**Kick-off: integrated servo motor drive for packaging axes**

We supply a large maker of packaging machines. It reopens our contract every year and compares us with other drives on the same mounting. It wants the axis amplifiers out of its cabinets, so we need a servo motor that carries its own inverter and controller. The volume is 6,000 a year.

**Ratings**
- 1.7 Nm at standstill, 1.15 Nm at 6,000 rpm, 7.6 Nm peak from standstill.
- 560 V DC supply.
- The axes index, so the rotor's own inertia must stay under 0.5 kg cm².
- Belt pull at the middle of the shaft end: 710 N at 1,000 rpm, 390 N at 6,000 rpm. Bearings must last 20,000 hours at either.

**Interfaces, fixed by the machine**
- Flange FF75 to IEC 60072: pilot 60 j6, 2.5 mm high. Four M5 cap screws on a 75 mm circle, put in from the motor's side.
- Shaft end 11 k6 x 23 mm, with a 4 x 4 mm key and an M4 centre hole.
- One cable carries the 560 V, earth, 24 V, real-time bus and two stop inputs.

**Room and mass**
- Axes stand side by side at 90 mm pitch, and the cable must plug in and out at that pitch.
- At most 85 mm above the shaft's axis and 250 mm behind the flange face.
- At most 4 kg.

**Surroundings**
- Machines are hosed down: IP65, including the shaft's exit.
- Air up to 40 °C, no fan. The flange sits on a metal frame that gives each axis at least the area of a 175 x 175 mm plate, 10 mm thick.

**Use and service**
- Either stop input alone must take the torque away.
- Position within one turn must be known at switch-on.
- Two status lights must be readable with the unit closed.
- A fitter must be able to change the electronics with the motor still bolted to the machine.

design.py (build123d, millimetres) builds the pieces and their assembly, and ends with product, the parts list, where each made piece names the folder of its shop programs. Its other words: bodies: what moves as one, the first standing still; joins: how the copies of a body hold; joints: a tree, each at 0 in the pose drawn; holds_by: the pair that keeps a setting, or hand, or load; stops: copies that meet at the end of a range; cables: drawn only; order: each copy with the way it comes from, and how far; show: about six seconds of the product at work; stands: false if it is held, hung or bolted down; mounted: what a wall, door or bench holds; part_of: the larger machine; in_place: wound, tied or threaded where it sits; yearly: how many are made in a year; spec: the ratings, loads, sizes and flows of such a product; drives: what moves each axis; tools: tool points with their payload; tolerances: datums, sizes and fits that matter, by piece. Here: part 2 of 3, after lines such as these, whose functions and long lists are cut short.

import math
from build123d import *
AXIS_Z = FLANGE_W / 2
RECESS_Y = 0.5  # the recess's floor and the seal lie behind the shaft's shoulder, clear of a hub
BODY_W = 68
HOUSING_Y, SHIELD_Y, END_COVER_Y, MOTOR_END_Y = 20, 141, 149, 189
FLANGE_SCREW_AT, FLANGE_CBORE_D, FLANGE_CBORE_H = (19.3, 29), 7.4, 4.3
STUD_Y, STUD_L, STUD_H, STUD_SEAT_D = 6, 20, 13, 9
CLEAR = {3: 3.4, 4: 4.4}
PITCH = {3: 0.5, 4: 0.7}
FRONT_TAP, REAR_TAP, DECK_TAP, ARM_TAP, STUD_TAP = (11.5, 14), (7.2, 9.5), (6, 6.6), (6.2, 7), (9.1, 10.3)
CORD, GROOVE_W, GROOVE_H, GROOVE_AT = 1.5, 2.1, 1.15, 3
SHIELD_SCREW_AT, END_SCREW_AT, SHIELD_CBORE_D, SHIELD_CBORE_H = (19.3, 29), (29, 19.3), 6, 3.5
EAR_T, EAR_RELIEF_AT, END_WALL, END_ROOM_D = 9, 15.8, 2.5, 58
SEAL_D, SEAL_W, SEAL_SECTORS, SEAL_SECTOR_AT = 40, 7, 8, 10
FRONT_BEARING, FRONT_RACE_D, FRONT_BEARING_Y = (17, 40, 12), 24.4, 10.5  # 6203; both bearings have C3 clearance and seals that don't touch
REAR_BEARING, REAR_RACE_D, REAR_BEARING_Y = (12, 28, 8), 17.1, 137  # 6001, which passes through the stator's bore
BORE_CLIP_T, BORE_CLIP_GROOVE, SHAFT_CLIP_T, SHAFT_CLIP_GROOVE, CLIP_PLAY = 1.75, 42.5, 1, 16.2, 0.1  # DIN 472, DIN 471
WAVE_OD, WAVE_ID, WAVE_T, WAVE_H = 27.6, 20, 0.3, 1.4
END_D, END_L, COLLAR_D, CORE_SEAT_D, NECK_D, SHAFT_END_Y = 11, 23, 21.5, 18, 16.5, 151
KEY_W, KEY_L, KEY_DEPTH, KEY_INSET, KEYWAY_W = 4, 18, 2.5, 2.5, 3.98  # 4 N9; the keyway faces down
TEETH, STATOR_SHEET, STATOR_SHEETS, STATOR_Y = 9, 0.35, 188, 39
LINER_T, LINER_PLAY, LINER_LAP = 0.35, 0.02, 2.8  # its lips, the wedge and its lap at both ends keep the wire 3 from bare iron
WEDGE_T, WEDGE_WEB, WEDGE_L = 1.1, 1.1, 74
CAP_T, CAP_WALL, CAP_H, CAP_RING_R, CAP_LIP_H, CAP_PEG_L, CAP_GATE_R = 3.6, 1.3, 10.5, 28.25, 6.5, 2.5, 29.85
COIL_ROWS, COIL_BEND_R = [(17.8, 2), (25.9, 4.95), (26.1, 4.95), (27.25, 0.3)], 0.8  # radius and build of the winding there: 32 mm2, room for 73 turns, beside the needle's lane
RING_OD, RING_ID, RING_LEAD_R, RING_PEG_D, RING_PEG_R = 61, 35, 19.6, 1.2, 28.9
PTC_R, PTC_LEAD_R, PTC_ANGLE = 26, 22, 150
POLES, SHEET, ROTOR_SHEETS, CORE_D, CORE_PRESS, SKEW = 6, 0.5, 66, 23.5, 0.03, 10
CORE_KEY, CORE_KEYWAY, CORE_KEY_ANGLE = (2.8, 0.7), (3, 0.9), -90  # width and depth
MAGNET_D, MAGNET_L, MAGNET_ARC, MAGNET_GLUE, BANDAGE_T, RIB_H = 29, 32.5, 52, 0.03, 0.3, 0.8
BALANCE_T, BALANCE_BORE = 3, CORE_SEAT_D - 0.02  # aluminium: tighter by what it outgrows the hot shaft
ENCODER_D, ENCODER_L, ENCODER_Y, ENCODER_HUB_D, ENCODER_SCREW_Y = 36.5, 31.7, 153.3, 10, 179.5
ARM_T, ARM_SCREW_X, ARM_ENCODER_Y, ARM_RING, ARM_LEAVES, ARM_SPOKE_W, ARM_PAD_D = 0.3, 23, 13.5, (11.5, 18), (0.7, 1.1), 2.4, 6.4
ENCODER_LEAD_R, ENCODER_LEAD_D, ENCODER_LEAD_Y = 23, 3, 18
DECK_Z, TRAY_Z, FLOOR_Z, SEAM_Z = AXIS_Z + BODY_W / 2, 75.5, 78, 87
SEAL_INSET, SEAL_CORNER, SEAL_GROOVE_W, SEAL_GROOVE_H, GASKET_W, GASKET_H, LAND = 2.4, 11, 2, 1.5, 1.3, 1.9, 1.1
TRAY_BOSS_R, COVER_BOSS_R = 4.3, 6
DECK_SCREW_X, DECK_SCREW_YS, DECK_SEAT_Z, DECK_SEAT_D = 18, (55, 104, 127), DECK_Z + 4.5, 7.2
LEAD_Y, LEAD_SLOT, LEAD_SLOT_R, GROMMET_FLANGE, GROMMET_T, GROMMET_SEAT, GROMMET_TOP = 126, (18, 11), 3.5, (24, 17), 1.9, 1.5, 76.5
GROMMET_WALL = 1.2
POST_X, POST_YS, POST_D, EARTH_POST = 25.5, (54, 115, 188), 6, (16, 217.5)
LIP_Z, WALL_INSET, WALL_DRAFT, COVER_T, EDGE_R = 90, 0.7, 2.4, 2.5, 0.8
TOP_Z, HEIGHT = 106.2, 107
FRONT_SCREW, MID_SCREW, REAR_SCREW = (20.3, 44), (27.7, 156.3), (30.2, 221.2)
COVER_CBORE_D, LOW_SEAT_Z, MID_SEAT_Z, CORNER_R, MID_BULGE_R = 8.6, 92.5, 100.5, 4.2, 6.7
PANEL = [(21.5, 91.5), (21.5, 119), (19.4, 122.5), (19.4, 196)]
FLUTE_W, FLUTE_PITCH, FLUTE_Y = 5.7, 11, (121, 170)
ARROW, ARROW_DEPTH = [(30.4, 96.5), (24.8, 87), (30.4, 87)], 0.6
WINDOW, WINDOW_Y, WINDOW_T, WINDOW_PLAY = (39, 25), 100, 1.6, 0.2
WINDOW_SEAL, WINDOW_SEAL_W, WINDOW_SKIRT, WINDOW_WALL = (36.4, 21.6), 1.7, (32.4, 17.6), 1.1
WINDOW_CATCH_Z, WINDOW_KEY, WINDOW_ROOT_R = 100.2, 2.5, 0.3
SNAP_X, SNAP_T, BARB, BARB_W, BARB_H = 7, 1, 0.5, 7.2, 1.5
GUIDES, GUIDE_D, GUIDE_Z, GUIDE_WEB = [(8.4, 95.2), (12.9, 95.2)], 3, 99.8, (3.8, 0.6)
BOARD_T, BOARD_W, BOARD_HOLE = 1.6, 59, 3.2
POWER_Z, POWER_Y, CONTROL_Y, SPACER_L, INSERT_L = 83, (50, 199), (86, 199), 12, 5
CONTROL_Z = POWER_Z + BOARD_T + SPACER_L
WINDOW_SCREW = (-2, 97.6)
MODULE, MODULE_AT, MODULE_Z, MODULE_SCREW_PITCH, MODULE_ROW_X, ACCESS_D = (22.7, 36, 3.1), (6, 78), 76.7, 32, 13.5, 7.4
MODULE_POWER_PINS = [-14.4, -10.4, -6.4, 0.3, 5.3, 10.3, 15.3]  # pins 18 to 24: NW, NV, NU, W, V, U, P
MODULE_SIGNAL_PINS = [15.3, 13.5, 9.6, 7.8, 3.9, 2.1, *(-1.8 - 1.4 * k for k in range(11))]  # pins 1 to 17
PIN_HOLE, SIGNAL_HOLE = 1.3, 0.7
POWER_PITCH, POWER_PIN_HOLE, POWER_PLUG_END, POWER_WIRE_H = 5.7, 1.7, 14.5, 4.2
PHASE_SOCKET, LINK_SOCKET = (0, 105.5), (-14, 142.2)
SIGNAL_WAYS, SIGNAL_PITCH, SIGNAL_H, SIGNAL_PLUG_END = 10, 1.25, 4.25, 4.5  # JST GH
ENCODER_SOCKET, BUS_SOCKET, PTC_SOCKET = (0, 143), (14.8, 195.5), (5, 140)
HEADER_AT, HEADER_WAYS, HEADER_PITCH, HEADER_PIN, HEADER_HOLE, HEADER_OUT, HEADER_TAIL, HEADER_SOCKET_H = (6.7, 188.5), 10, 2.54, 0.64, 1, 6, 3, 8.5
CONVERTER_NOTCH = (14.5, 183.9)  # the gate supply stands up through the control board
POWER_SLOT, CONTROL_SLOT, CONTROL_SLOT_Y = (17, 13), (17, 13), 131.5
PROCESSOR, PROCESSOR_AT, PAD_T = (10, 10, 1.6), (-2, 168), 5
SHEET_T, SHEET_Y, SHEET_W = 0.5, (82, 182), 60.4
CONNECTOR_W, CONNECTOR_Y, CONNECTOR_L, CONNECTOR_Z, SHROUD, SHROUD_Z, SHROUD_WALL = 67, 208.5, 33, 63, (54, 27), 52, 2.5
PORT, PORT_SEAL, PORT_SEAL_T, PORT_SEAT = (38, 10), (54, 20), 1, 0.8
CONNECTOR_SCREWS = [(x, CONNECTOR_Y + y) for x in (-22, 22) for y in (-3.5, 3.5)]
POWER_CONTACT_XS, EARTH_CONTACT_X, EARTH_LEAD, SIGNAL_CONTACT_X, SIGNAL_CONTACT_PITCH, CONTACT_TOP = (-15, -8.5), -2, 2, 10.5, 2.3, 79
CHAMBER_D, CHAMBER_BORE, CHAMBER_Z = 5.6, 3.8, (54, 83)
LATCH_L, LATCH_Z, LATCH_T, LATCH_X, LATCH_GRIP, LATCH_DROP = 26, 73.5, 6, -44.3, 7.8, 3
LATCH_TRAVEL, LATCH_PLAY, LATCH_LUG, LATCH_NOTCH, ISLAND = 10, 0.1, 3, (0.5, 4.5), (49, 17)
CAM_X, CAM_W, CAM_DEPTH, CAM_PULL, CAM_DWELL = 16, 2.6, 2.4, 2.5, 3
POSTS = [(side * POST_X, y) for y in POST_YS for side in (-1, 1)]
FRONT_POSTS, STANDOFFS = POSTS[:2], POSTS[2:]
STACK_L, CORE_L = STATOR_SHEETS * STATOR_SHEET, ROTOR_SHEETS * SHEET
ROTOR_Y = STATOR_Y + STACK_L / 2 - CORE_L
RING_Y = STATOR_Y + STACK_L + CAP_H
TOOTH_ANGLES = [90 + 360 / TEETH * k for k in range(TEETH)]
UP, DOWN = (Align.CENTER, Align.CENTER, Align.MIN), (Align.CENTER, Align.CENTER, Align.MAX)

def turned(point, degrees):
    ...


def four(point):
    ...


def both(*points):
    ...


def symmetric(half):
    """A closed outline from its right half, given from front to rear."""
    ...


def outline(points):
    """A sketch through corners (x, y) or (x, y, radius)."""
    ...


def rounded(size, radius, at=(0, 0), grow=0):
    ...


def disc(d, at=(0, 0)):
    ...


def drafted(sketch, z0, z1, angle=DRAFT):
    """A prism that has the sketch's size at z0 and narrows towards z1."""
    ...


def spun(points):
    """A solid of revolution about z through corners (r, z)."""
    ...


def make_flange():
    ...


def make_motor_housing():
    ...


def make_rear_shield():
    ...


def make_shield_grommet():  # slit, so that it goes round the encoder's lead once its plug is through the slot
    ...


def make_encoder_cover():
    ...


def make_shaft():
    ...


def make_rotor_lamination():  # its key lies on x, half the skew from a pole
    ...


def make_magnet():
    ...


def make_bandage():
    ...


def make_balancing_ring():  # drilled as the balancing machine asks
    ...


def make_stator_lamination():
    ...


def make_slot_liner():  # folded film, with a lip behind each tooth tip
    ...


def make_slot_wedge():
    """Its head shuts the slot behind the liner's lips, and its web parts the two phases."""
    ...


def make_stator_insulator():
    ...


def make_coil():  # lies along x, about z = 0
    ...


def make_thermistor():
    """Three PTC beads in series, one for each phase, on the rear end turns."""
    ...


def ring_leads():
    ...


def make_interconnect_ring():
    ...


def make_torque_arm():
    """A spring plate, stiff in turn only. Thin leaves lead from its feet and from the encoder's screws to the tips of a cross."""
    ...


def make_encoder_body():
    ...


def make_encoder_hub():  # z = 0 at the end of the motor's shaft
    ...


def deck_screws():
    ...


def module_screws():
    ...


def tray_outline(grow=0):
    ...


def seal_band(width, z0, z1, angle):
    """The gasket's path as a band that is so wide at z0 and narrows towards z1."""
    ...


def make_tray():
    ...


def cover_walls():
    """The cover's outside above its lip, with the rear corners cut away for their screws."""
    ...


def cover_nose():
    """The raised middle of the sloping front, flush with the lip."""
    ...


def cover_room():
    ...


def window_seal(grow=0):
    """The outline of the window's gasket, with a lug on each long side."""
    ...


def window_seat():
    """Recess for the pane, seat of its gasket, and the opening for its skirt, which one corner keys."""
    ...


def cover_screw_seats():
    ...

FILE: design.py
def make_cover():
    with BuildPart() as cover:
        add(drafted(tray_outline(-0.2), SEAM_Z, LIP_Z, 1.5))
        fillet(cover.edges().group_by(Axis.Z)[-1], 0.4)
        add(cover_walls())
        add(cover_nose())
        for at in both(MID_SCREW):
            add(drafted(disc(2 * MID_BULGE_R + 0.4, at), LIP_Z - 1, TOP_Z))
        for at in both(REAR_SCREW):
            add(drafted(disc(2 * CORNER_R + 0.2, at), LIP_Z - 1, LOW_SEAT_Z, 3))
        add(drafted(outline(symmetric([(x + 0.2, y, 1) for x, y in PANEL])), TOP_Z, HEIGHT, 25))
        for k in (-1, 0, 1):
            add(drafted(rounded((FLUTE_W + 0.4, FLUTE_Y[1] - FLUTE_Y[0]), 0.8, (k * FLUTE_PITCH, sum(FLUTE_Y) / 2)), HEIGHT, TOP_Z, 25), mode=Mode.SUBTRACT)
        for side in (-1, 1):
            add(drafted(outline([(side * x, y, 0.3) for x, y in ARROW]), TOP_Z, TOP_Z - ARROW_DEPTH, 15), mode=Mode.SUBTRACT)
        add(cover_room(), mode=Mode.SUBTRACT)
        add(drafted(rounded(WINDOW, 2.5, (0, WINDOW_Y), 0.8), TOP_Z - COVER_T + 0.5, WINDOW_CATCH_Z, 5))  # collar under the window
        add(window_seat(), mode=Mode.SUBTRACT)
        ceiling = TOP_Z - COVER_T  # a frame places the processor's thermal pad
        add(drafted(rounded(PROCESSOR, 1, PROCESSOR_AT, 2.6), ceiling, ceiling - 1.5, 8) - drafted(rounded(PROCESSOR, 1, PROCESSOR_AT, 0.4), ceiling - 1.5, ceiling, 8))
        for at, seat in cover_screw_seats():
            add(drafted(disc(CLEAR[4] + 0.5, at), SEAM_Z, seat, 1), mode=Mode.SUBTRACT)
            if at[1] != REAR_SCREW[1]:
                add(drafted(disc(COVER_CBORE_D, at), seat, HEIGHT, -2), mode=Mode.SUBTRACT)
    return cover.part


def make_cover_gasket():
    return seal_band(GASKET_W + 0.05, SEAM_Z - SEAL_GROOVE_H, SEAM_Z - SEAL_GROOVE_H + GASKET_H, 1.5)


def window_barb(x, side):
    """A catch on a long side of the window's skirt, with its lead-in."""
    y, z = WINDOW_SKIRT[1] / 2, WINDOW_CATCH_Z - 0.05
    hook = outline([(WINDOW_Y + side * a, b) for a, b in [(y - 0.6, z), (y + BARB, z), (y + BARB, z - 0.2), (y - 0.2, z - BARB_H), (y - 0.6, z - BARB_H)]])
    return extrude(Plane.YZ.offset(x) * hook, amount=BARB_W / 2, both=True, mode=Mode.PRIVATE)


def make_window():
    under, foot, (web_w, web_t) = HEIGHT - WINDOW_T, WINDOW_CATCH_Z - 0.05 - BARB_H, GUIDE_WEB
    with BuildPart() as window:
        add(drafted(rounded(WINDOW, 1.2, (0, WINDOW_Y)), under, HEIGHT, 2))
        for x, side in both((SNAP_X, -1), (SNAP_X, 1)):  # two snap arms on each long side; each bends 0.45, a strain of 2.4 %
            add(drafted(rounded((BARB_W + 0.8, SNAP_T + 0.1), 0.2, (x, WINDOW_Y + side * (WINDOW_SKIRT[1] - SNAP_T - 0.1) / 2)), under, foot, 0.6))
            add(window_barb(x, side))
        fillet([edge for wire in window.faces().filter_by(Plane.XY).sort_by(SortBy.AREA)[-2:].sort_by(Axis.Z)[0].inner_wires() for edge in wire.edges()], WINDOW_ROOT_R)
        for side, key in ((-1, 0), (1, WINDOW_KEY)):  # a rib along each short side; only the shorter one passes the opening's key
            add(drafted(rounded((WINDOW_WALL, WINDOW_SKIRT[1] - 2 - key), 0.3, (side * (WINDOW_SKIRT[0] - WINDOW_WALL) / 2, WINDOW_Y + key / 2)), under, under - 3))
        start, end = GUIDES[0][0] - web_w / 2 - 0.5, (WINDOW_SKIRT[0] - WINDOW_WALL) / 2
        add(drafted(rounded((end - start, web_w), 1.2, ((start + end) / 2, GUIDES[0][1] + 0.2)), under, under - web_t, 5))
        for guide in GUIDES:  # light guides over the two lamps, on a common web
            add(drafted(disc(GUIDE_D, guide), under, GUIDE_Z, 2))
    return window.part


def make_window_gasket():  # 30 Shore A
    at, z = (0, WINDOW_Y), HEIGHT - WINDOW_T - SEAL_GROOVE_H
    with BuildPart() as gasket:
        add(drafted(window_seal(), z, z + GASKET_H))
        add(drafted(rounded(WINDOW_SEAL, 2.6, at, -WINDOW_SEAL_W), z + GASKET_H, z), mode=Mode.SUBTRACT)
    return gasket.part


def make_lead_grommet():  # seals the tray to the motor round the leads, whose plugs pass through it
    with BuildPart() as grommet:
        add(drafted(rounded(GROMMET_FLANGE, 5, (0, LEAD_Y), -0.3), DECK_Z, DECK_Z + GROMMET_T))
        add(drafted(rounded(LEAD_SLOT, LEAD_SLOT_R, (0, LEAD_Y)), DECK_Z + GROMMET_T, GROMMET_TOP))
        add(drafted(rounded(LEAD_SLOT, LEAD_SLOT_R, (0, LEAD_Y), -GROMMET_WALL), GROMMET_TOP, DECK_Z, 0.5), mode=Mode.SUBTRACT)
    return grommet.part


# ---------------------------------------------------------------- boards

def board_side(span, boss_r, x=BOARD_W / 2, corner=2):
    """One side of a board's outline, with a notch for the cover's middle screw."""
    inner, y, half = MID_SCREW[0] - boss_r - 1, MID_SCREW[1], boss_r + 1.5
    return [(x, span[0], corner), (x, y - half, 1), (inner, y - half, 3), (inner, y + half, 3), (x, y + half, 1), (x, span[1], corner)]


def header_pins():
    """Places of the header's pins, in their order."""
    return [(HEADER_AT[0] + (k - (HEADER_WAYS - 1) / 2) * HEADER_PITCH, HEADER_AT[1] + row * HEADER_PITCH / 2) for k in range(HEADER_WAYS) for row in (-1, 1)]


def module_pins():
    """Places of the power module's pins 1 to 24."""
    x, y = MODULE_AT
    return [(x + MODULE_ROW_X, y + v) for v in MODULE_SIGNAL_PINS] + [(x - MODULE_ROW_X, y + v) for v in MODULE_POWER_PINS]


def power_pins(at, ways):
    return [(at[0] + (k - (ways - 1) / 2) * POWER_PITCH, at[1]) for k in range(ways)]


def make_power_board():
    with BuildPart() as board:
        with BuildSketch():
            add(outline(symmetric(board_side(POWER_Y, TRAY_BOSS_R))))
            add(rounded(POWER_SLOT, 3, (0, LEAD_Y)), mode=Mode.SUBTRACT)
            for d, places in ((BOARD_HOLE, [*POSTS, WINDOW_SCREW]), (ACCESS_D, module_screws()), (SIGNAL_HOLE, module_pins()[:17]), (PIN_HOLE, module_pins()[17:]),
                              (POWER_PIN_HOLE, power_pins(PHASE_SOCKET, 3) + power_pins(LINK_SOCKET, 2)), (HEADER_HOLE, header_pins())):
                with Locations(*places):
                    Circle(d / 2, mode=Mode.SUBTRACT)
        extrude(amount=BOARD_T, dir=(0, 0, 1))
    return board.part


def make_control_board():
    side, (x, y) = board_side(CONTROL_Y, COVER_BOSS_R + 0.5), CONVERTER_NOTCH
    right = [*side[:2], (x, side[1][1], 3), (x, y, 1), (BOARD_W / 2, y, 1), side[-1]]
    with BuildPart() as board:
        with BuildSketch():
            add(outline(right + symmetric(side)[len(side):]))
            add(rounded(CONTROL_SLOT, 3, (0, CONTROL_SLOT_Y)), mode=Mode.SUBTRACT)
            for d, places in ((BOARD_HOLE, [*STANDOFFS, WINDOW_SCREW]), (HEADER_HOLE, header_pins())):
                with Locations(*places):
                    Circle(d / 2, mode=Mode.SUBTRACT)
        extrude(amount=BOARD_T, dir=(0, 0, 1))
    return board.part


def make_insulating_sheet():  # it overhangs the control board above all that is live
    side, x, post_x, post_y = board_side(SHEET_Y, COVER_BOSS_R + 0.5, SHEET_W / 2), SHEET_W / 2, POST_X - 4, POST_YS[1]
    side[1:1] = [(x, post_y - 4, 1), (post_x, post_y - 4, 3), (post_x, post_y + 4, 3), (x, post_y + 4, 1)]
    right = [*side[:6], (CONVERTER_NOTCH[0], side[5][1], 3), (CONVERTER_NOTCH[0], SHEET_Y[1], 2)]
    with BuildPart() as sheet:
        with BuildSketch():
            add(outline(right + symmetric(side)[len(side):]))
            add(rounded(CONTROL_SLOT, 3, (0, CONTROL_SLOT_Y)), mode=Mode.SUBTRACT)
            add(disc(8, WINDOW_SCREW), mode=Mode.SUBTRACT)
        extrude(amount=SHEET_T, dir=(0, 0, 1))
    return sheet.part


def make_thermal_pad():
    with BuildPart() as pad:
        extrude(rounded(PROCESSOR, 1), amount=PAD_T)
    return pad.part


def make_processor():  # LQFP-64
    with BuildPart() as chip:
        Box(*PROCESSOR, align=UP)
        Box(PROCESSOR[0] + 2, 7.8, 0.6, align=UP)
        Box(7.8, PROCESSOR[1] + 2, 0.6, align=UP)
    return chip.part


def make_power_module():
    """Six 1,200 V IGBTs with their diodes, gate driver and thermistor on a ceramic base."""
    w, length, t = MODULE
    with BuildPart() as module:
        Box(w, length, t, align=UP)
        with Locations((0, MODULE_SCREW_PITCH / 2), (0, -MODULE_SCREW_PITCH / 2)):
            Hole(CLEAR[3] / 2 - 0.1)
        for side, wide, pins in ((1, 0.45, MODULE_SIGNAL_PINS), (-1, 1, MODULE_POWER_PINS)):
            with Locations(*[(side * (w / 2 + MODULE_ROW_X + 0.2) / 2, y, t - 0.8) for y in pins]):
                Box(MODULE_ROW_X + 0.2 - w / 2, wide, 0.4)
            with Locations(*[(side * MODULE_ROW_X, y, t - 1) for y in pins]):
                Box(0.4, wide, POWER_Z + BOARD_T + 1 - MODULE_Z - t + 1, align=UP)
    return module.part


def power_socket(ways):
    """Side-entry header; the plug comes from +y."""
    wide = (ways - 1) * POWER_PITCH + 4.6
    with BuildPart() as socket:
        with Locations((0, 1.5, 0)):
            Box(wide, 6, 8.5, align=UP)
        with Locations(*[(x, 0, 0) for x, _ in power_pins((0, 0), ways)]):
            Box(1.14, 1.14, BOARD_T + 1.2, align=DOWN)
        with Locations(*[(x, 8, POWER_WIRE_H) for x, _ in power_pins((0, 0), ways)]):
            Box(1.14, 7, 1.14)
    return socket.part


def power_plug(ways):
    wide, start = (ways - 1) * POWER_PITCH + 4.6, 4.5
    with BuildPart() as plug:
        with Locations((0, (start + POWER_PLUG_END) / 2, 0.5)):
            Box(wide, POWER_PLUG_END - start, 7, align=UP)
        with Locations((0, start + 3, 7.5)):  # latch, which keys it
            Box(6, 4, 1.1, align=UP)
        with Locations((0, start, 8.55)):
            Box(6, 10, 0.9, align=UP)
        with Locations(*[(x, start + 3.6, POWER_WIRE_H) for x, _ in power_pins((0, 0), ways)]):
            Box(1.12, 7.2, 1.2, mode=Mode.SUBTRACT)  # its spring contacts pinch the pins
    return plug.part


def make_phase_socket():
    return power_socket(3)


def make_phase_plug():
    return power_plug(3)


def make_link_socket():
    return power_socket(2)


def make_link_plug():
    return power_plug(2)


def make_signal_socket(ways):  # the plug comes from -y
    wide = (ways - 1) * SIGNAL_PITCH
    with BuildPart() as socket:
        with Locations((0, -0.4, 0)):
            Box(wide + 4.5, 4.1, SIGNAL_H, align=UP)
        with Locations((0, -1, 0.6)):
            Box(wide + 2.1, 3, 3, align=UP, mode=Mode.SUBTRACT)
        with Locations((wide / 2 + 0.6, -1, 0.6)):  # key
            Box(0.9, 3, 0.8, align=UP)
    return socket.part


def make_signal_plug(ways):
    wide = (ways - 1) * SIGNAL_PITCH
    with BuildPart() as plug:
        with Locations((0, (0.5 - SIGNAL_PLUG_END) / 2, 0.62)):
            Box(wide + 2.12, SIGNAL_PLUG_END + 0.5, 2.96, align=UP)
        with Locations((wide / 2 + 0.6, -1, 0.6)):
            Box(1.02, 3.2, 0.85, align=UP, mode=Mode.SUBTRACT)
    return plug.part


def make_board_header():  # z = 0 on the power board
    with BuildPart() as header:
        with Locations(HEADER_AT):
            Box(HEADER_WAYS * HEADER_PITCH, 2 * HEADER_PITCH, HEADER_PITCH, align=UP)
        with Locations(*[(x, y, -HEADER_TAIL) for x, y in header_pins()]):
            Box(HEADER_PIN, HEADER_PIN, HEADER_TAIL + HEADER_PITCH + HEADER_OUT, align=UP)
    return header.part


def make_board_socket():  # z = 0 under the control board
    with BuildPart() as socket:
        with Locations(HEADER_AT):
            Box(HEADER_WAYS * HEADER_PITCH, 5, HEADER_SOCKET_H, align=DOWN)
        with Locations(*header_pins()):
            Box(0.6, 0.25, HEADER_TAIL, align=UP)
        with Locations(*[(x, y, -HEADER_SOCKET_H) for x, y in header_pins()]):
            Box(HEADER_PIN + 0.06, HEADER_PIN - 0.02, HEADER_OUT + 0.5, align=UP, mode=Mode.SUBTRACT)  # its springs pinch the pins
    return socket.part


# ---------------------------------------------------------------- hybrid connector

def signal_contacts():
    return [(SIGNAL_CONTACT_X + (k - 2) * SIGNAL_CONTACT_PITCH, CONNECTOR_Y + side * SIGNAL_CONTACT_PITCH / 2) for k in range(5) for side in (-1, 1)]


def make_connector_body():
    at = (0, CONNECTOR_Y)
    with BuildPart() as body:
        add(drafted(rounded((CONNECTOR_W, CONNECTOR_L), 3, at), TRAY_Z, CONNECTOR_Z))
        add(drafted(rounded(SHROUD, 4, at), CONNECTOR_Z, SHROUD_Z))
        with BuildSketch(Plane.XY.offset(LATCH_Z + LATCH_PLAY)):  # way of the latch round the contacts, with a track for its lugs
            with Locations(at):
                Rectangle(CONNECTOR_W + 1, LATCH_L + 2 * LATCH_PLAY)
                Rectangle(*ISLAND, mode=Mode.SUBTRACT)
            with Locations(*[(LATCH_TRAVEL / 2, CONNECTOR_Y + side * ISLAND[1] / 2) for side in (-1, 1)]):
                Rectangle(LATCH_TRAVEL + LATCH_LUG, LATCH_LUG + 2 * LATCH_PLAY)
        extrude(amount=-LATCH_T - LATCH_PLAY, mode=Mode.SUBTRACT)
        with BuildSketch(Plane.XY.offset(SHROUD_Z)):  # mouth for the cable's plug, keyed by a rib; the plug's gasket seals on its floor
            add(rounded(SHROUD, 4, at, -SHROUD_WALL))
            with Locations((1, CONNECTOR_Y - SHROUD[1] / 2 + SHROUD_WALL)):
                Rectangle(2.5, 5, mode=Mode.SUBTRACT)
        extrude(amount=CONNECTOR_Z + 1 - SHROUD_Z, mode=Mode.SUBTRACT)
        extrude(Plane.XY.offset(TRAY_Z) * rounded(PORT_SEAL, 3, at, 0.5), amount=-PORT_SEAT, mode=Mode.SUBTRACT)
        extrude(Plane.XY.offset(TRAY_Z - PORT_SEAT) * rounded(PORT, 3, at, -0.2), amount=FLOOR_Z - TRAY_Z + PORT_SEAT)
        with Locations(*[(x, CONNECTOR_Y + side * ISLAND[1] / 2, CONNECTOR_Z) for x, side in both((CAM_X, -1), (CAM_X, 1))]):  # ways for the plug's four studs, up to the latch
            Box(CAM_W, 2 * CAM_DEPTH, LATCH_Z - CONNECTOR_Z - 1, align=UP, mode=Mode.SUBTRACT)
        for z0, z1 in ((CHAMBER_Z[0], CONNECTOR_Z + 1), (FLOOR_Z, CHAMBER_Z[1])):  # a chamber round both ends of each 560 V contact
            with BuildSketch(Plane.XY.offset(z0)):
                with Locations(*[(x, CONNECTOR_Y) for x in POWER_CONTACT_XS]):
                    Circle(CHAMBER_D / 2)
                    Circle(CHAMBER_BORE / 2, mode=Mode.SUBTRACT)
            extrude(amount=z1 - z0)
        for d, depth, places in ((3, 11, CONNECTOR_SCREWS), (2.5, 20, [(x, CONNECTOR_Y) for x in (*POWER_CONTACT_XS, EARTH_CONTACT_X)]), (1, 20, signal_contacts())):
            with Locations(*[(x, y, FLOOR_Z) for x, y in places]):
                Cylinder(d / 2, depth, align=DOWN, mode=Mode.SUBTRACT)
    return body.part


def cam_slot():
    """Entry, ramp and level end of a cam slot, from the latch's underside."""
    r, knee, top = CAM_W / 2, CAM_DWELL - LATCH_TRAVEL, CAM_PULL + 0.8
    return outline([(r, -r), (r, top - CAM_PULL + r, 1), (knee, top + r, 2), (-LATCH_TRAVEL - r, top + r, 1), (-LATCH_TRAVEL - r, top - r, 1), (knee - 0.5, top - r, 2), (-r, 0), (-r, -r)])


def make_connector_latch():
    """A fork that slides across the connector. Four cam slots take the studs of the cable's plug, draw it in and hold it on their level ends."""
    tip, crotch = CONNECTOR_W / 2 - LATCH_TRAVEL - 1, -ISLAND[0] / 2 - LATCH_TRAVEL - LATCH_PLAY
    side = [(tip, LATCH_Z), (LATCH_X + LATCH_GRIP, LATCH_Z), (LATCH_X, LATCH_Z - LATCH_DROP, 0.6), (LATCH_X, LATCH_Z - LATCH_T, 0.6), (tip, LATCH_Z - LATCH_T)]
    with BuildPart() as latch:
        extrude(Plane.XZ.offset(-CONNECTOR_Y) * outline(side), amount=LATCH_L / 2, both=True)
        with BuildSketch(Plane.XY.offset(LATCH_Z)):
            with Locations((crotch, CONNECTOR_Y)):
                Rectangle(CONNECTOR_W, ISLAND[1] + 2 * LATCH_PLAY, align=(Align.MIN, Align.CENTER))
            with Locations(*[(0, CONNECTOR_Y + side * ISLAND[1] / 2) for side in (-1, 1)]):
                Rectangle(LATCH_LUG, LATCH_LUG, mode=Mode.SUBTRACT)
            with Locations((LATCH_X, CONNECTOR_Y)):  # notch in the grip, for a screwdriver
                Rectangle(2 * LATCH_NOTCH[0], LATCH_NOTCH[1])
        extrude(amount=-LATCH_T, mode=Mode.SUBTRACT)
        with BuildSketch(Plane.XZ.offset(-CONNECTOR_Y)):
            with Locations(*both((CAM_X, LATCH_Z - LATCH_T))):
                add(cam_slot())
        extrude(amount=ISLAND[1] / 2 + CAM_DEPTH, both=True, mode=Mode.SUBTRACT)
    return latch.part


def make_power_contact(lead=0):  # the earth's is longer by lead, so that it makes first and breaks last
    tip = CHAMBER_Z[0] + 1 - lead
    return spun([(0, tip), (0.7, tip), (1.25, tip + 1), (1.25, FLOOR_Z), (1.6, FLOOR_Z), (1.6, CONTACT_TOP), (0, CONTACT_TOP)])


def make_signal_contact():
    return spun([(0, SHROUD_Z + 5), (0.3, SHROUD_Z + 5), (0.5, SHROUD_Z + 5.5), (0.5, FLOOR_Z), (0.8, FLOOR_Z), (0.8, CONTACT_TOP), (0, CONTACT_TOP)])


def make_connector_gasket():
    with BuildPart() as gasket:
        with BuildSketch():
            add(rounded(PORT_SEAL, 3))
            add(rounded(PORT, 3), mode=Mode.SUBTRACT)
            with Locations(*[(x, y - CONNECTOR_Y) for x, y in CONNECTOR_SCREWS]):
                Circle(CLEAR[3] / 2, mode=Mode.SUBTRACT)
        extrude(amount=PORT_SEAL_T)
    return gasket.part


# ---------------------------------------------------------------- standard parts

def hexagon(across):
    with BuildSketch() as flat:
        RegularPolygon(across / 2, 6, major_radius=False)
    return flat.sketch


def shank(d, length):
    end = 0.12 * d
    return [(0, -length), (d / 2 - end, -length), (d / 2, end - length), (d / 2, 0)]


def make_cap_screw(d, length):  # ISO 4762
    head, key = {3: (5.5, 2.5), 4: (7, 3)}[d]
    with BuildPart() as screw:
        add(spun([*shank(d, length), (head / 2, 0), (head / 2, 0.9 * d), (head / 2 - 0.09 * d, d), (0, d)]))
        extrude(Plane.XY.offset(d) * hexagon(key), amount=-0.55 * d, mode=Mode.SUBTRACT)
    return screw.part


def make_pan_screw(length):  # ISO 7045 M3
    with BuildPart() as screw:
        add(spun([*shank(3, length), (2.8, 0), (2.8, 1.5, 0.6), (1.6, 2.4, 1), (0, 2.4)]))
        with Locations((0, 0, 2.4)):
            Box(2.8, 0.7, 1.4, align=DOWN, mode=Mode.SUBTRACT)
            Box(0.7, 2.8, 1.4, align=DOWN, mode=Mode.SUBTRACT)
    return screw.part


def make_earth_stud():  # ISO 4026 M4
    with BuildPart() as stud:
        add(spun([*shank(4, STUD_L)[:-1], (2, -0.3), (1.7, 0), (0, 0)]))
        extrude(hexagon(2), amount=-2.5, mode=Mode.SUBTRACT)
    return stud.part


def make_nut():  # ISO 4032 M4
    with BuildPart() as nut:
        add(spun([(2, 0), (3.5, 0), (4.1, 0.43), (4.1, 2.77), (3.5, 3.2), (2, 3.2)]))
        extrude(hexagon(7), amount=3.2, mode=Mode.INTERSECT)
    return nut.part


def make_washer(bore, outside, thick):
    return spun([(bore / 2, 0), (outside / 2, 0), (outside / 2, thick), (bore / 2, thick)])


def make_toothed_washer(bore, outside, thick):  # DIN 6797 A
    with BuildPart() as washer:
        add(make_washer(bore, outside, thick))
        with PolarLocations(outside / 2, 8):
            Box(0.25 * outside, 0.15 * outside, 2, mode=Mode.SUBTRACT)
    return washer.part


def make_spring_washer():  # DIN 127 B 4
    with BuildPart() as washer:
        add(make_washer(4.1, 7.6, 0.9))
        with Locations(Location((3.8, 0, 0.45), (30, 0, 0))):
            Box(3.8, 0.3, 3.6, mode=Mode.SUBTRACT)
    return washer.part


def raceway(r, wide, play, gap=0):
    """Corners (r, z) of the deep groove in which the balls run."""
    floor, half = r - gap - 0.6 + play, wide / 6 - play
    return [(r, wide / 2 - half), (floor, wide / 2 - half), (floor, wide / 2 + half), (r, wide / 2 + half)]


def make_bearing_inner(size, race):
    bore, _, wide = size
    return spun([(bore / 2 + 0.3, 0), (race / 2, 0), *raceway(race / 2, wide, 0), (race / 2, wide), (bore / 2 + 0.3, wide), (bore / 2, wide - 0.3), (bore / 2, 0.3)])


def make_bearing_outer(size, race):  # with its balls and seals
    _, outside, wide = size
    return spun([(race / 2 + 0.3, 0), (outside / 2 - 0.3, 0), (outside / 2, 0.3), (outside / 2, wide - 0.3), (outside / 2 - 0.3, wide), (race / 2 + 0.3, wide),
                 *raceway(race / 2 + 0.3, wide, 0.03, 0.3)[::-1]])


def make_bore_circlip():  # DIN 472 40 x 1.75
    outer, back, lug, gap = BORE_CLIP_GROOVE / 2, 3.9, 5.8, 7
    with BuildPart() as ring:
        with BuildSketch():
            Circle(outer)
            with Locations((0, -0.2 * back)):
                Circle(outer - 0.8 * back, mode=Mode.SUBTRACT)
            with Locations((0, lug - outer + 0.6)):
                Rectangle(gap + 10, lug, align=(Align.CENTER, Align.MAX))
            Circle(outer, mode=Mode.INTERSECT)
            Rectangle(gap, 2 * outer, align=(Align.CENTER, Align.MAX), mode=Mode.SUBTRACT)
            with Locations(*both((gap / 2 + 2.5, 4.2 - outer))):
                Circle(1.25, mode=Mode.SUBTRACT)
        extrude(amount=BORE_CLIP_T)
    return ring.part


def make_shaft_circlip():  # DIN 471 17 x 1
    inner, back, lug, gap = SHAFT_CLIP_GROOVE / 2, 2.3, 3.8, 3.3
    with BuildPart() as ring:
        with BuildSketch():
            with Locations((0, 0.2 * back)):
                Circle(inner + 0.8 * back)
            Rectangle(gap + 6.8, inner + lug, align=(Align.CENTER, Align.MAX))
            Circle(inner + lug, mode=Mode.INTERSECT)
            Circle(inner, mode=Mode.SUBTRACT)
            Rectangle(gap, inner + 2 * lug, align=(Align.CENTER, Align.MAX), mode=Mode.SUBTRACT)
            with Locations(*both((gap / 2 + 1.7, -inner - 1.5))):
                Circle(0.85, mode=Mode.SUBTRACT)
        extrude(amount=SHAFT_CLIP_T)
    return ring.part


def make_wave_spring():
    wave, turns = (WAVE_H - WAVE_T) / 2, [math.radians(10 * k) for k in range(36)]
    edge = lambda r: Edge.make_spline([(r * math.cos(a), r * math.sin(a), wave + wave * math.cos(3 * a)) for a in turns], periodic=True)
    with BuildPart() as washer:
        extrude(Face.make_surface_from_curves(edge(WAVE_ID / 2), edge(WAVE_OD / 2)), amount=WAVE_T, dir=(0, 0, 1))
    return washer.part


def make_o_ring(bore):
    with BuildPart() as ring:
        Torus((bore + CORD) / 2, CORD / 2)
    return ring.part


def make_shaft_seal():
    """Air side at z = 0: a raised rim and hub, and between them eight ribbed sectors."""
    r, outer = FRONT_BEARING[0] / 2, SEAL_D / 2
    with BuildPart() as seal:
        add(spun([(r, 0.9), (9.7, 1), (9.9, 0.2), (11, 0.2), (11.5, 0.7), (17.9, 0.7), (18.4, 0), (19.5, 0), (outer, 0.7), (outer, SEAL_W - 0.7), (19.5, SEAL_W), (18, SEAL_W),
                  (17.8, 2.4), (10.8, 2.4), (10.6, 3.8), (11.2, 4.2), (11.2, 6.2), (10.1, 6.6), (r, 5), (9.6, 2.4), (r, 1.3)]))
        with BuildSketch(Plane.XY.offset(0.7)):
            for k in range(6):
                Circle(17.4 - 0.95 * k)
                Circle(16.85 - 0.95 * k, mode=Mode.SUBTRACT)
            with PolarLocations(outer / 2, SEAL_SECTORS, 90 + SEAL_SECTOR_AT + 180 / SEAL_SECTORS):
                Rectangle(outer, 5.4, mode=Mode.SUBTRACT)
        extrude(amount=0.4, mode=Mode.SUBTRACT)
    return seal.part


def make_key():  # DIN 6885 A
    with BuildPart() as key:
        with BuildSketch():
            SlotOverall(KEY_L, KEY_W)
        extrude(amount=KEY_W)
        chamfer(key.edges().filter_by(Plane.XY), 0.2)
    return key.part


def make_standoff():  # M3 x 12 + 6
    with BuildPart() as standoff:
        Cylinder(0.59 * 5.5, SPACER_L, align=UP)
        chamfer(standoff.edges().filter_by(GeomType.CIRCLE), 0.44)
        extrude(hexagon(5.5).rotate(Axis.Z, 30), amount=SPACER_L, mode=Mode.INTERSECT)
        add(spun([(0, -6), (1.2, -6), (1.5, -5.7), (1.5, -0.75), (1.175, -0.75), (1.175, 0), (0, 0)]))
        with Locations((0, 0, SPACER_L)):
            Cylinder(1.5, 6, align=DOWN, mode=Mode.SUBTRACT)
    return standoff.part


def make_insulating_spacer():  # M3 x 12, with a blind brass insert in each end
    with BuildPart() as spacer:
        extrude(hexagon(6), amount=SPACER_L)
        with Locations((0, 0, 0), (0, 0, SPACER_L - INSERT_L)):
            Cylinder(1.5, INSERT_L, align=UP, mode=Mode.SUBTRACT)
    return spacer.part


def make_ring_terminal():  # M3, its wire leaves along +x
    with BuildPart() as terminal:
        with BuildSketch():
            Circle(2.9)
            Rectangle(7, 2.8, align=(Align.MIN, Align.CENTER))
            Circle(1.6, mode=Mode.SUBTRACT)
        extrude(amount=0.75)
        with BuildSketch(Plane.YZ.offset(5.5)):
            with Locations((0, 1.65)):
                Circle(1.65)
                Circle(0.9, mode=Mode.SUBTRACT)
        extrude(amount=6.5)
    return terminal.part


# ---------------------------------------------------------------- assembly

MOTOR = Plane((0, 0, AXIS_Z), x_dir=(-1, 0, 0), z_dir=(0, 1, 0)).location
FLIP = Rot(0, 180, 0)
POWER_TOP, CONTROL_TOP, TERMINAL_Z = POWER_Z + BOARD_T, CONTROL_Z + BOARD_T, POWER_Z + 0.4
COIL_TOP = STATOR_Y + STACK_L + CAP_T + LINER_PLAY + COIL_ROWS[1][1]
EARTH_WAY = math.degrees(math.atan2(CONNECTOR_Y - EARTH_POST[1], EARTH_CONTACT_X - EARTH_POST[0]))


def on_axis(y, angle=0, at=(0, 0)):
    return MOTOR * Pos(*at, y) * Rot(0, 0, angle)


def stud(z):
    return Pos(0, STUD_Y, DECK_Z + z)

if __name__ == "__main__":
    stator_sheet, rotor_sheet, liner, insulator, coil, magnet = (make_stator_lamination(), make_rotor_lamination(), make_slot_liner(),
                                                                 make_stator_insulator(), make_coil(), make_magnet())
    balancing_ring, nut, standoff, power_contact, signal_contact = make_balancing_ring(), make_nut(), make_standoff(), make_power_contact(), make_signal_contact()
    m3x8, m3x10, m3x16, m4x12, m4x20, m4x25 = (make_cap_screw(*size) for size in ((3, 8), (3, 10), (3, 16), (4, 12), (4, 20), (4, 25)))
    pan_screw, seal_3, seal_4, washer_3 = make_pan_screw(6), make_washer(3.1, 7, 1), make_washer(4.1, 7, 1), make_washer(3.2, 7, 0.5)
    o_ring, wedge, signal_socket, signal_plug = make_o_ring(58.5), make_slot_wedge(), make_signal_socket(SIGNAL_WAYS), make_signal_plug(SIGNAL_WAYS)
    packs = [on_axis(ROTOR_Y, CORE_KEY_ANGLE), on_axis(ROTOR_Y + 2 * CORE_L, CORE_KEY_ANGLE) * Rot(180, 0, 0)]  # each from its outer end
    assembly = Compound(children=[
        on_axis(0) * make_flange(),  # Flange-1
        on_axis(HOUSING_Y) * make_motor_housing(),  # Motor housing-1
        on_axis(SHIELD_Y) * make_rear_shield(),  # Rear shield-1
        on_axis(END_COVER_Y, at=(0, ENCODER_LEAD_R)) * make_shield_grommet(),  # Shield grommet-1
        on_axis(END_COVER_Y) * make_encoder_cover(),  # Encoder cover-1
        *[on_axis(FLANGE_CBORE_H, at=at) * FLIP * m4x25 for at in four(FLANGE_SCREW_AT)],  # Flange screw
        *[on_axis(END_COVER_Y - SHIELD_CBORE_H, at=at) * m3x10 for at in four(SHIELD_SCREW_AT)],  # Shield screw, thread lock
        *[on_axis(END_COVER_Y + EAR_T, at=at) * m3x16 for at in four(END_SCREW_AT)],  # Encoder cover screw, thread lock
        *[on_axis(y + GROOVE_AT) * o_ring for y in (HOUSING_Y, END_COVER_Y)],  # Spigot O-ring
        on_axis(SHIELD_Y - GROOVE_AT) * make_o_ring(60),  # Shield O-ring-1
        on_axis(RECESS_Y) * make_shaft_seal(),  # Shaft seal-1
        on_axis(FRONT_BEARING_Y) * make_bearing_outer(FRONT_BEARING, FRONT_RACE_D),  # Front bearing outer ring-1
        on_axis(FRONT_BEARING_Y) * make_bearing_inner(FRONT_BEARING, FRONT_RACE_D),  # Front bearing inner ring-1
        on_axis(REAR_BEARING_Y) * make_bearing_outer(REAR_BEARING, REAR_RACE_D),  # Rear bearing outer ring-1
        on_axis(REAR_BEARING_Y) * make_bearing_inner(REAR_BEARING, REAR_RACE_D),  # Rear bearing inner ring-1
        on_axis(FRONT_BEARING_Y - BORE_CLIP_T) * make_bore_circlip(),  # Bore circlip-1
        on_axis(FRONT_BEARING_Y - SHAFT_CLIP_T) * make_shaft_circlip(),  # Shaft circlip-1
        on_axis(REAR_BEARING_Y + REAR_BEARING[2]) * make_wave_spring(),  # Wave spring washer-1
        on_axis(0) * make_shaft(),  # Shaft-1
        Plane((0, KEY_INSET + KEY_L / 2 - END_L, AXIS_Z + KEY_DEPTH - END_D / 2), x_dir=(0, 1, 0), z_dir=(0, 0, -1)).location * make_key(),  # Parallel key-1
        *[on_axis(y) * balancing_ring for y in (ROTOR_Y - BALANCE_T, ROTOR_Y + 2 * CORE_L)],  # Balancing ring
        *[pack * Pos(0, 0, k * SHEET) * rotor_sheet for pack in packs for k in range(ROTOR_SHEETS)],  # Rotor lamination
        *[pack * Pos(0, 0, MAGNET_GLUE) * Rot(0, 0, 360 / POLES * k - SKEW / 2) * magnet for pack in packs for k in range(POLES)],  # Rotor magnet
        on_axis(ROTOR_Y) * make_bandage(),  # Rotor bandage-1
        *[on_axis(STATOR_Y + k * STATOR_SHEET) * stator_sheet for k in range(STATOR_SHEETS)],  # Stator lamination
        *[on_axis(STATOR_Y - LINER_LAP, angle + 180 / TEETH) * liner for angle in TOOTH_ANGLES],  # Slot liner
        on_axis(STATOR_Y) * FLIP * insulator,  # Stator insulator-1
        on_axis(STATOR_Y + STACK_L) * insulator,  # Stator insulator-2
        *[on_axis(STATOR_Y + STACK_L / 2, angle) * coil for angle in TOOTH_ANGLES],  # Stator coil
        *[on_axis(STATOR_Y + (STACK_L - WEDGE_L) / 2, angle + 180 / TEETH) * wedge for angle in TOOTH_ANGLES],  # Slot wedge
        on_axis(COIL_TOP) * make_thermistor(),  # Winding thermistor-1
        on_axis(RING_Y) * make_interconnect_ring(),  # Interconnect board-1
        on_axis(ENCODER_Y) * make_encoder_body(),  # Encoder body-1
        on_axis(SHAFT_END_Y) * make_encoder_hub(),  # Encoder hub-1
        on_axis(ENCODER_SCREW_Y) * make_cap_screw(3, 40),  # Encoder screw, thread lock-1
        on_axis(ENCODER_Y - ARM_T) * make_torque_arm(),  # Torque arm-1
        *[on_axis(ENCODER_Y - ARM_T, at=(0, side * ARM_ENCODER_Y)) * FLIP * pan_screw for side in (-1, 1)],  # Arm screw, thread lock
        *[on_axis(ENCODER_Y, at=at) * make_pan_screw(5) for at in both((ARM_SCREW_X, 0))],  # Arm foot screw, thread lock
        stud(STUD_H) * make_earth_stud(),  # Earth stud-1
        stud(0) * make_toothed_washer(4.3, 8, 0.5),  # Toothed washer-1
        *[stud(z) * Rot(0, 0, turn) * nut for z, turn in ((0.5, 30), (5.4, 15))],  # Earth nut
        stud(3.7) * make_washer(4.3, 9, 0.8),  # Earth washer-1
        stud(4.5) * make_spring_washer(),  # Spring washer-1
        Location() * make_tray(),  # Tray-1
        Location() * make_lead_grommet(),  # Lead grommet-1
        *[Pos(x, y, DECK_SEAT_Z) * seal_3 for x, y in deck_screws()],  # Tray screw washer
        *[Pos(x, y, DECK_SEAT_Z + 1) * m3x10 for x, y in deck_screws()],  # Tray screw, thread lock
        Location() * make_connector_body(),  # Hybrid connector-1
        Location() * make_connector_latch(),  # Connector latch-1
        *[Pos(x, CONNECTOR_Y) * power_contact for x in POWER_CONTACT_XS],  # Power contact
        Pos(EARTH_CONTACT_X, CONNECTOR_Y) * make_power_contact(EARTH_LEAD),  # Earth contact-1
        *[Pos(x, y) * signal_contact for x, y in signal_contacts()],  # Signal contact
        Pos(0, CONNECTOR_Y, TRAY_Z - PORT_SEAT) * make_connector_gasket(),  # Connector gasket-1
        *[Pos(x, y, FLOOR_Z) * m3x10 for x, y in CONNECTOR_SCREWS],  # Connector screw
        Pos(*EARTH_POST, POWER_Z) * make_toothed_washer(3.2, 6, TERMINAL_Z - POWER_Z),  # Terminal washer-1
        Pos(*EARTH_POST, TERMINAL_Z) * Rot(0, 0, EARTH_WAY) * make_ring_terminal(),  # Earth terminal-1
        Pos(*EARTH_POST, TERMINAL_Z + 0.75) * make_pan_screw(5),  # Earth screw-1
        Pos(*MODULE_AT, MODULE_Z) * make_power_module(),  # Power module-1
        *[Pos(x, y, MODULE_Z + MODULE[2]) * washer_3 for x, y in module_screws()],  # Module washer
        *[Pos(x, y, MODULE_Z + MODULE[2] + 0.5) * m3x8 for x, y in module_screws()],  # Module screw, thread lock
        Pos(0, 0, POWER_Z) * make_power_board(),  # Power board-1
        Pos(*PHASE_SOCKET, POWER_TOP) * make_phase_socket(),  # Phase socket-1
        Pos(*PHASE_SOCKET, POWER_TOP) * make_phase_plug(),  # Phase plug-1
        Pos(*LINK_SOCKET, POWER_TOP) * make_link_socket(),  # DC link socket-1
        Pos(*LINK_SOCKET, POWER_TOP) * make_link_plug(),  # DC link plug-1
        Pos(*PTC_SOCKET, POWER_TOP) * make_signal_socket(2),  # Thermistor socket-1
        Pos(*PTC_SOCKET, POWER_TOP) * make_signal_plug(2),  # Thermistor plug-1
        Pos(0, 0, POWER_TOP) * make_board_header(),  # Board header-1
        *[Pos(x, y, POWER_TOP) * standoff for x, y in STANDOFFS],  # Standoff
        Pos(*WINDOW_SCREW, POWER_TOP) * make_insulating_spacer(),  # Insulating spacer-1
        Pos(*WINDOW_SCREW, POWER_Z) * FLIP * pan_screw,  # Spacer screw-1
        Pos(0, 0, CONTROL_Z - SHEET_T) * make_insulating_sheet(),  # Insulating sheet-1
        Pos(0, 0, CONTROL_Z) * make_control_board(),  # Control board-1
        *[Pos(x, y, z) * pan_screw for z, places in ((POWER_TOP, FRONT_POSTS), (CONTROL_TOP, [*STANDOFFS, WINDOW_SCREW])) for x, y in places],  # Board screw, thread lock
        Pos(*PROCESSOR_AT, CONTROL_TOP) * make_processor(),  # Processor-1
        Pos(*PROCESSOR_AT, CONTROL_TOP + PROCESSOR[2]) * make_thermal_pad(),  # Thermal pad-1
        Pos(*ENCODER_SOCKET, CONTROL_TOP) * signal_socket,  # Encoder socket-1
        Pos(*ENCODER_SOCKET, CONTROL_TOP) * signal_plug,  # Encoder plug-1
        Pos(*BUS_SOCKET, CONTROL_TOP) * Rot(0, 0, 180) * signal_socket,  # Bus socket-1
        Pos(*BUS_SOCKET, CONTROL_TOP) * Rot(0, 0, 180) * signal_plug,  # Bus plug-1
        Pos(0, 0, CONTROL_Z) * make_board_socket(),  # Board socket-1
        Location() * make_cover_gasket(),  # Cover gasket-1
        Location() * make_cover(),  # Cover-1
        Location() * make_window_gasket(),  # Window gasket-1
        Location() * make_window(),  # Window-1
        *[Pos(*at, seat) * seal_4 for at, seat in cover_screw_seats()[:4]],  # Cover screw washer
        *[Pos(*at, LOW_SEAT_Z + washer) * m4x12 for screw, washer in ((FRONT_SCREW, 1), (REAR_SCREW, 0)) for at in both(screw)],  # Short cover screw, thread lock
        *[Pos(*at, MID_SEAT_Z + 1) * m4x20 for at in both(MID_SCREW)],  # Long cover screw
    ])


# ---------------------------------------------------------------- product

def copies(name, count, first=1):
    return [f"{name}-{k}" for k in range(first, first + count)]


def made(folder, material, finish, **more):
    return {"folder": folder, "material": material, "finish": finish, **more}


def bought(name, material, finish, grams, **more):
    return {"bought": name, "material": material, "finish": finish, "grams": grams, **more}


def thread(d, start, end, male=False):
    return {"male": male, "d": d, "pitch": PITCH[d], "from": list(start), "to": list(end)}


def put(names, way, travel):
    return {"put": [names] if isinstance(names, str) else names, "from": way, "travel": travel}


def lengths(*faces):
    return [{"at": list(at), "place": 0.05} for at in faces]


def outward(angle):
    x, z = turned((1, 0), angle)
    return [-x, 0, z]


def cable(d, colour, *points):
    return {"d": d, "finish": f"{colour} plastic", "through": [["stator", list(at), list(way)] for at, way in points]}


FRONT, REAR, ABOVE, BELOW = [0, -1, 0], [0, 1, 0], [0, 0, 1], [0, 0, -1]
STATOR_STACK, ROTOR_STACK = copies("Stator lamination", STATOR_SHEETS), copies("Rotor lamination", 2 * ROTOR_SHEETS)
PACKS = {"stator pack": STATOR_STACK, "front pack": ROTOR_STACK[:ROTOR_SHEETS], "rear pack": ROTOR_STACK[:ROTOR_SHEETS - 1:-1]}
MAGNETS, COILS, LINERS, WEDGES = copies("Rotor magnet", 2 * POLES), copies("Stator coil", TEETH), copies("Slot liner", TEETH), copies("Slot wedge", TEETH)
CONTACTS = [*copies("Power contact", 2), "Earth contact-1", *copies("Signal contact", 10)]
CONNECTOR = "hybrid connector socket with slide latch and leads, IP65: 2 power contacts 800 V 20 A, leading earth, 10 signal contacts 63 V 3 A"
POWER_PLUG = "{} ways at 5.7, latching, 800 V 20 A, 125 C"
ENCODER = "optical sine/cosine motor encoder, single-turn absolute, 128 periods, Hiperface, 36 mm, 1:3 cone, 7-12 V"
PLUG_Z, SIGNAL_Z = POWER_TOP + POWER_WIRE_H, CONTROL_TOP + SIGNAL_H / 2
ENCODER_WAY, PTC_WAY, PHASE_WAY_Y = (0, LEAD_Y + 2.6), (PTC_SOCKET[0] - 0.5, LEAD_Y + 2.6), LEAD_Y - 0.3  # where the leads rise through the grommet
PTC_AT = turned((PTC_LEAD_R, 0), 180 - PTC_ANGLE)
EARTH_HEADING = (*turned((1, 0), EARTH_WAY + 180), 0)


def phase_lead(k, colour):
    (x, z), plug_x = ring_leads()[k], power_pins(PHASE_SOCKET, 3)[2 - k][0]
    return cable(1.8, colour, ((-x, RING_Y + BOARD_T, AXIS_Z + z), REAR), ((plug_x, PHASE_WAY_Y, AXIS_Z + RING_LEAD_R + 9), ABOVE), ((plug_x, PHASE_WAY_Y, PLUG_Z - 5.7), ABOVE),
                 ((plug_x, PHASE_SOCKET[1] + POWER_PLUG_END, PLUG_Z), FRONT))


def link_lead(k, colour):
    """1.5 mm2 with a second sleeve, as it passes over the safe side."""
    x, plug_x, bend = POWER_CONTACT_XS[k], power_pins(LINK_SOCKET, 2)[k][0], 9.5
    return cable(3, colour, ((x, CONNECTOR_Y, CONTACT_TOP), ABOVE), ((x, CONNECTOR_Y, CHAMBER_Z[1]), ABOVE), ((x, CONNECTOR_Y - bend, CHAMBER_Z[1] + bend), FRONT),
                 ((plug_x, LINK_SOCKET[1] + POWER_PLUG_END, PLUG_Z), FRONT))


product = {
    "name": "Integrated servo motor drive, 70 mm flange, 1.7 Nm",
    "yearly": 6000,
    "pieces": {
        "Flange": made("flange", "aluminium A380", "bright aluminium", threads=[thread(4, (0, BODY_W / 2, STUD_Y), (0, BODY_W / 2 - STUD_TAP[0], STUD_Y))]),
        "Motor housing": made("motor_housing", "aluminium 6063-T6", "black paint"),
        "Rear shield": made("rear_shield", "aluminium A380", "black paint"),
        "Encoder cover": made("encoder_cover", "aluminium A380", "black paint"),
        "Shaft": made("shaft", "steel C45", "bright steel"),
        "Balancing ring": made("balancing_ring", "aluminium 6061-T6", "aluminium"),
        "Rotor lamination": made("rotor_lamination", "electrical steel M400-50A", "steel"),
        "Stator lamination": made("stator_lamination", "electrical steel M270-35A", "steel"),
        "Slot liner": made("slot_liner", "PET", "white plastic"),
        "Slot wedge": made("slot_wedge", "PBT-GF30 V0", "#e4dcc4 plastic"),
        "Stator insulator": made("stator_insulator", "PBT-GF30 V0", "#e4dcc4 plastic"),
        "Torque arm": made("torque_arm", "stainless spring steel 301", "stainless steel", flexible=True),
        "Tray": made("tray", "aluminium A380", "black paint"),
        "Cover": made("cover", "aluminium A380", "#8c8880 paint"),
        "Window": made("window", "PC", "clear"),
        "Window gasket": made("window_gasket", "silicone", "#6fae4a rubber"),
        "Cover gasket": made("cover_gasket", "silicone", "black rubber"),
        "Lead grommet": made("lead_grommet", "silicone", "black rubber"),
        "Shield grommet": made("shield_grommet", "silicone", "black rubber"),
        "Connector gasket": made("connector_gasket", "rubber NBR", "black rubber"),
        "Insulating sheet": made("insulating_sheet", "PC V0", "black plastic"),
        "Thermal pad": made("thermal_pad", "silicone", "#7f8fb0 rubber"),
        "Interconnect board": made("interconnect_board", "FR4", "green"),
        "Power board": made("power_board", "FR4", "green"),
        "Control board": made("control_board", "FR4", "green"),
        "Rotor magnet": bought("NdFeB arc magnet N45SH, R14.5 x R11.75 x 32.5, 52 degrees", "neodymium", "nickel", 7.9),
        "Rotor bandage": bought("glass-fibre and epoxy banding tape, class F, wound 0.3 thick", "glass-fibre laminate", "#c9b26a plastic", 3.3),
        "Stator coil": bought("enamelled copper winding wire 0.6, grade 2, class F: 69 turns, 0.71 ohm", "copper", "copper", 30),
        "Winding thermistor": bought("triple PTC thermistor DIN 44082, 130 C, with leads", "ceramic in PTFE sleeve", "blue plastic", 0.3),
        "Front bearing outer ring": {"bought": "BEARING 6203"},
        "Front bearing inner ring": {"bought": "BEARING 6203"},
        "Rear bearing outer ring": {"bought": "BEARING 6001"},
        "Rear bearing inner ring": {"bought": "BEARING 6001"},
        "Bore circlip": bought("bore circlip DIN 472 40 x 1.75, groove 42.5 x 1.85", "spring steel", "blackened spring steel", 4.966),
        "Shaft circlip": bought("shaft circlip DIN 471 17 x 1, groove 16.2 x 1.1", "spring steel", "blackened spring steel", 0.833),
        "Wave spring washer": bought("wave spring washer for bearing 6001, 27.6 x 20 x 0.3, 2.6 high when free, 58 N at 1.4", "spring steel", "bright steel", 0.67, flexible=True),
        "Shaft seal": bought("rotary shaft seal 17 x 40 x 7, type AS, fkm", "rubber FKM", "#6b3a30 rubber", 13),
        "Spigot O-ring": {"bought": "ORING 58.5x1.5"},
        "Shield O-ring": {"bought": "ORING 60x1.5"},
        "Parallel key": bought("parallel key DIN6885 A 4 x 4 x 18, steel C45", "steel C45", "bright steel", 2.1),
        "Encoder body": bought(ENCODER, "aluminium", "#3a5fa0 plastic", 58, threads=[thread(3, (0, y, 0), (0, y, 7)) for y in (-ARM_ENCODER_Y, ARM_ENCODER_Y)]),
        "Encoder hub": bought(ENCODER, "stainless steel 303", "stainless steel", 12),
        "Hybrid connector": bought(CONNECTOR, "PA6-GF30 V0", "#2c3036 plastic", 36, threads=[thread(3, (x, y, TRAY_Z - PORT_SEAT), (x, y, FLOOR_Z - 11)) for x, y in CONNECTOR_SCREWS]),
        "Connector latch": bought(CONNECTOR, "PA6-GF30 V0", "#3a4048 plastic", 7),
        "Power contact": bought(CONNECTOR, "brass", "silver", 1),
        "Earth contact": bought(CONNECTOR, "brass", "silver", 1.1),
        "Signal contact": bought(CONNECTOR, "brass", "gold", 0.2),
        "Power module": bought("IGBT power module IM818-LCC, three-phase bridge with gate driver, 1200 V 15 A, 30 A peak", "epoxy on ceramic", "black plastic", 7),
        "Processor": bought("microcontroller STM32G474RET3, LQFP-64, 3.3 V 0.3 W, 125 C", "epoxy", "black plastic", 0.35),
        **{f"{name} socket": bought(f"power header, side entry, {POWER_PLUG.format(ways)}", "PA6-GF30 V0", "black plastic", 0.6 * ways) for name, ways in (("Phase", 3), ("DC link", 2))},
        **{f"{name} plug": bought(f"power plug with crimp contacts, {POWER_PLUG.format(ways)}", "PA6-GF30 V0", "black plastic", 0.5 * ways) for name, ways in (("Phase", 3), ("DC link", 2))},
        **{f"{name} socket": bought(f"JST GH header SM{ways:02}B-GHS-TB, {ways} ways, 1 A, 105 C", "PA6 V0", "#e8e2cc plastic", grams)
           for name, ways, grams in (("Encoder", SIGNAL_WAYS, 0.4), ("Bus", SIGNAL_WAYS, 0.4), ("Thermistor", 2, 0.15))},
        **{f"{name} plug": bought(f"JST GH plug GHR-{ways:02}V-S, {ways} ways, 1 A, 105 C", "PBT V0", "white plastic", grams)
           for name, ways, grams in (("Encoder", SIGNAL_WAYS, 0.3), ("Bus", SIGNAL_WAYS, 0.3), ("Thermistor", 2, 0.08))},
        "Board header": bought("pin header, 2 x 10 at 2.54, straight, gold plated, 3 A, 125 C", "PBT-GF30 V0", "black plastic", 1.2),
        "Board socket": bought("socket strip, 2 x 10 at 2.54, 8.5 high, gold plated, 3 A, 125 C", "PBT-GF30 V0", "black plastic", 1.6),
        "Standoff": bought("male-female hexagon standoff M3 x 12 + 6, 5.5 across flats, brass", "brass", "brass", 2.67,
                           threads=[thread(3, (0, 0, -0.75), (0, 0, -6), True), thread(3, (0, 0, SPACER_L), (0, 0, SPACER_L - 6))]),
        "Insulating spacer": bought("insulating spacer M3 x 12, 6 across flats, polyamide with two blind brass inserts", "PA6-GF30", "black plastic", 0.8,
                                    threads=[thread(3, (0, 0, 0), (0, 0, INSERT_L)), thread(3, (0, 0, SPACER_L), (0, 0, SPACER_L - INSERT_L))]),
        "Earth terminal": bought("bare ring terminal 1.5 mm2, M3", "copper", "tin", 0.5),
        "Earth stud": {"bought": "ISO4026 M4x20", "finish": "zinc steel"},
        "Earth nut": {"bought": "ISO4032 M4", "finish": "zinc steel"},
        "Earth washer": {"bought": "ISO7089 M4", "finish": "zinc steel"},
        "Toothed washer": bought("toothed lock washer DIN 6797 A 4.3", "spring steel", "zinc steel", 0.1),
        "Terminal washer": bought("toothed lock washer DIN 6797 A 3.2", "spring steel", "zinc steel", 0.05),
        "Spring washer": bought("spring lock washer M4, DIN 127 B, 4.1 x 7.6 x 0.9", "zinc steel", "zinc steel", 0.186),
        "Tray screw washer": bought("bonded sealing washer for M3, 3.1 x 7 x 1, nitrile on steel", "zinc steel", "zinc steel", 0.2),
        "Cover screw washer": bought("bonded sealing washer for M4, 4.1 x 7 x 1, nitrile on steel", "zinc steel", "zinc steel", 0.2),
        "Module washer": {"bought": "ISO7089 M3"},
        **{name: {"bought": size, "finish": "zinc steel"} for name, size in {
            "Flange screw": "ISO4762 M4x25", "Shield screw, thread lock": "ISO4762 M3x10", "Encoder cover screw, thread lock": "ISO4762 M3x16", "Encoder screw, thread lock": "ISO4762 M3x40",
            "Tray screw, thread lock": "ISO4762 M3x10", "Connector screw": "ISO4762 M3x10", "Module screw, thread lock": "ISO4762 M3x8", "Short cover screw, thread lock": "ISO4762 M4x12",
            "Long cover screw": "ISO4762 M4x20", "Arm screw, thread lock": "ISO7045 M3x6", "Arm foot screw, thread lock": "ISO7045 M3x5",
            "Earth screw": "ISO7045 M3x5", "Spacer screw": "ISO7045 M3x6", "Board screw, thread lock": "ISO7045 M3x6"}.items()},
    },
    "bodies": {
        "stator": ["Flange-1"],
        "rotor": ["Shaft-1", "Parallel key-1", "Shaft circlip-1", "Front bearing inner ring-1", "Rear bearing inner ring-1", "Rotor bandage-1", "Encoder hub-1",
                  "Encoder screw, thread lock-1", *copies("Balancing ring", 2), *ROTOR_STACK, *MAGNETS],
        "latch": ["Connector latch-1"],
    },
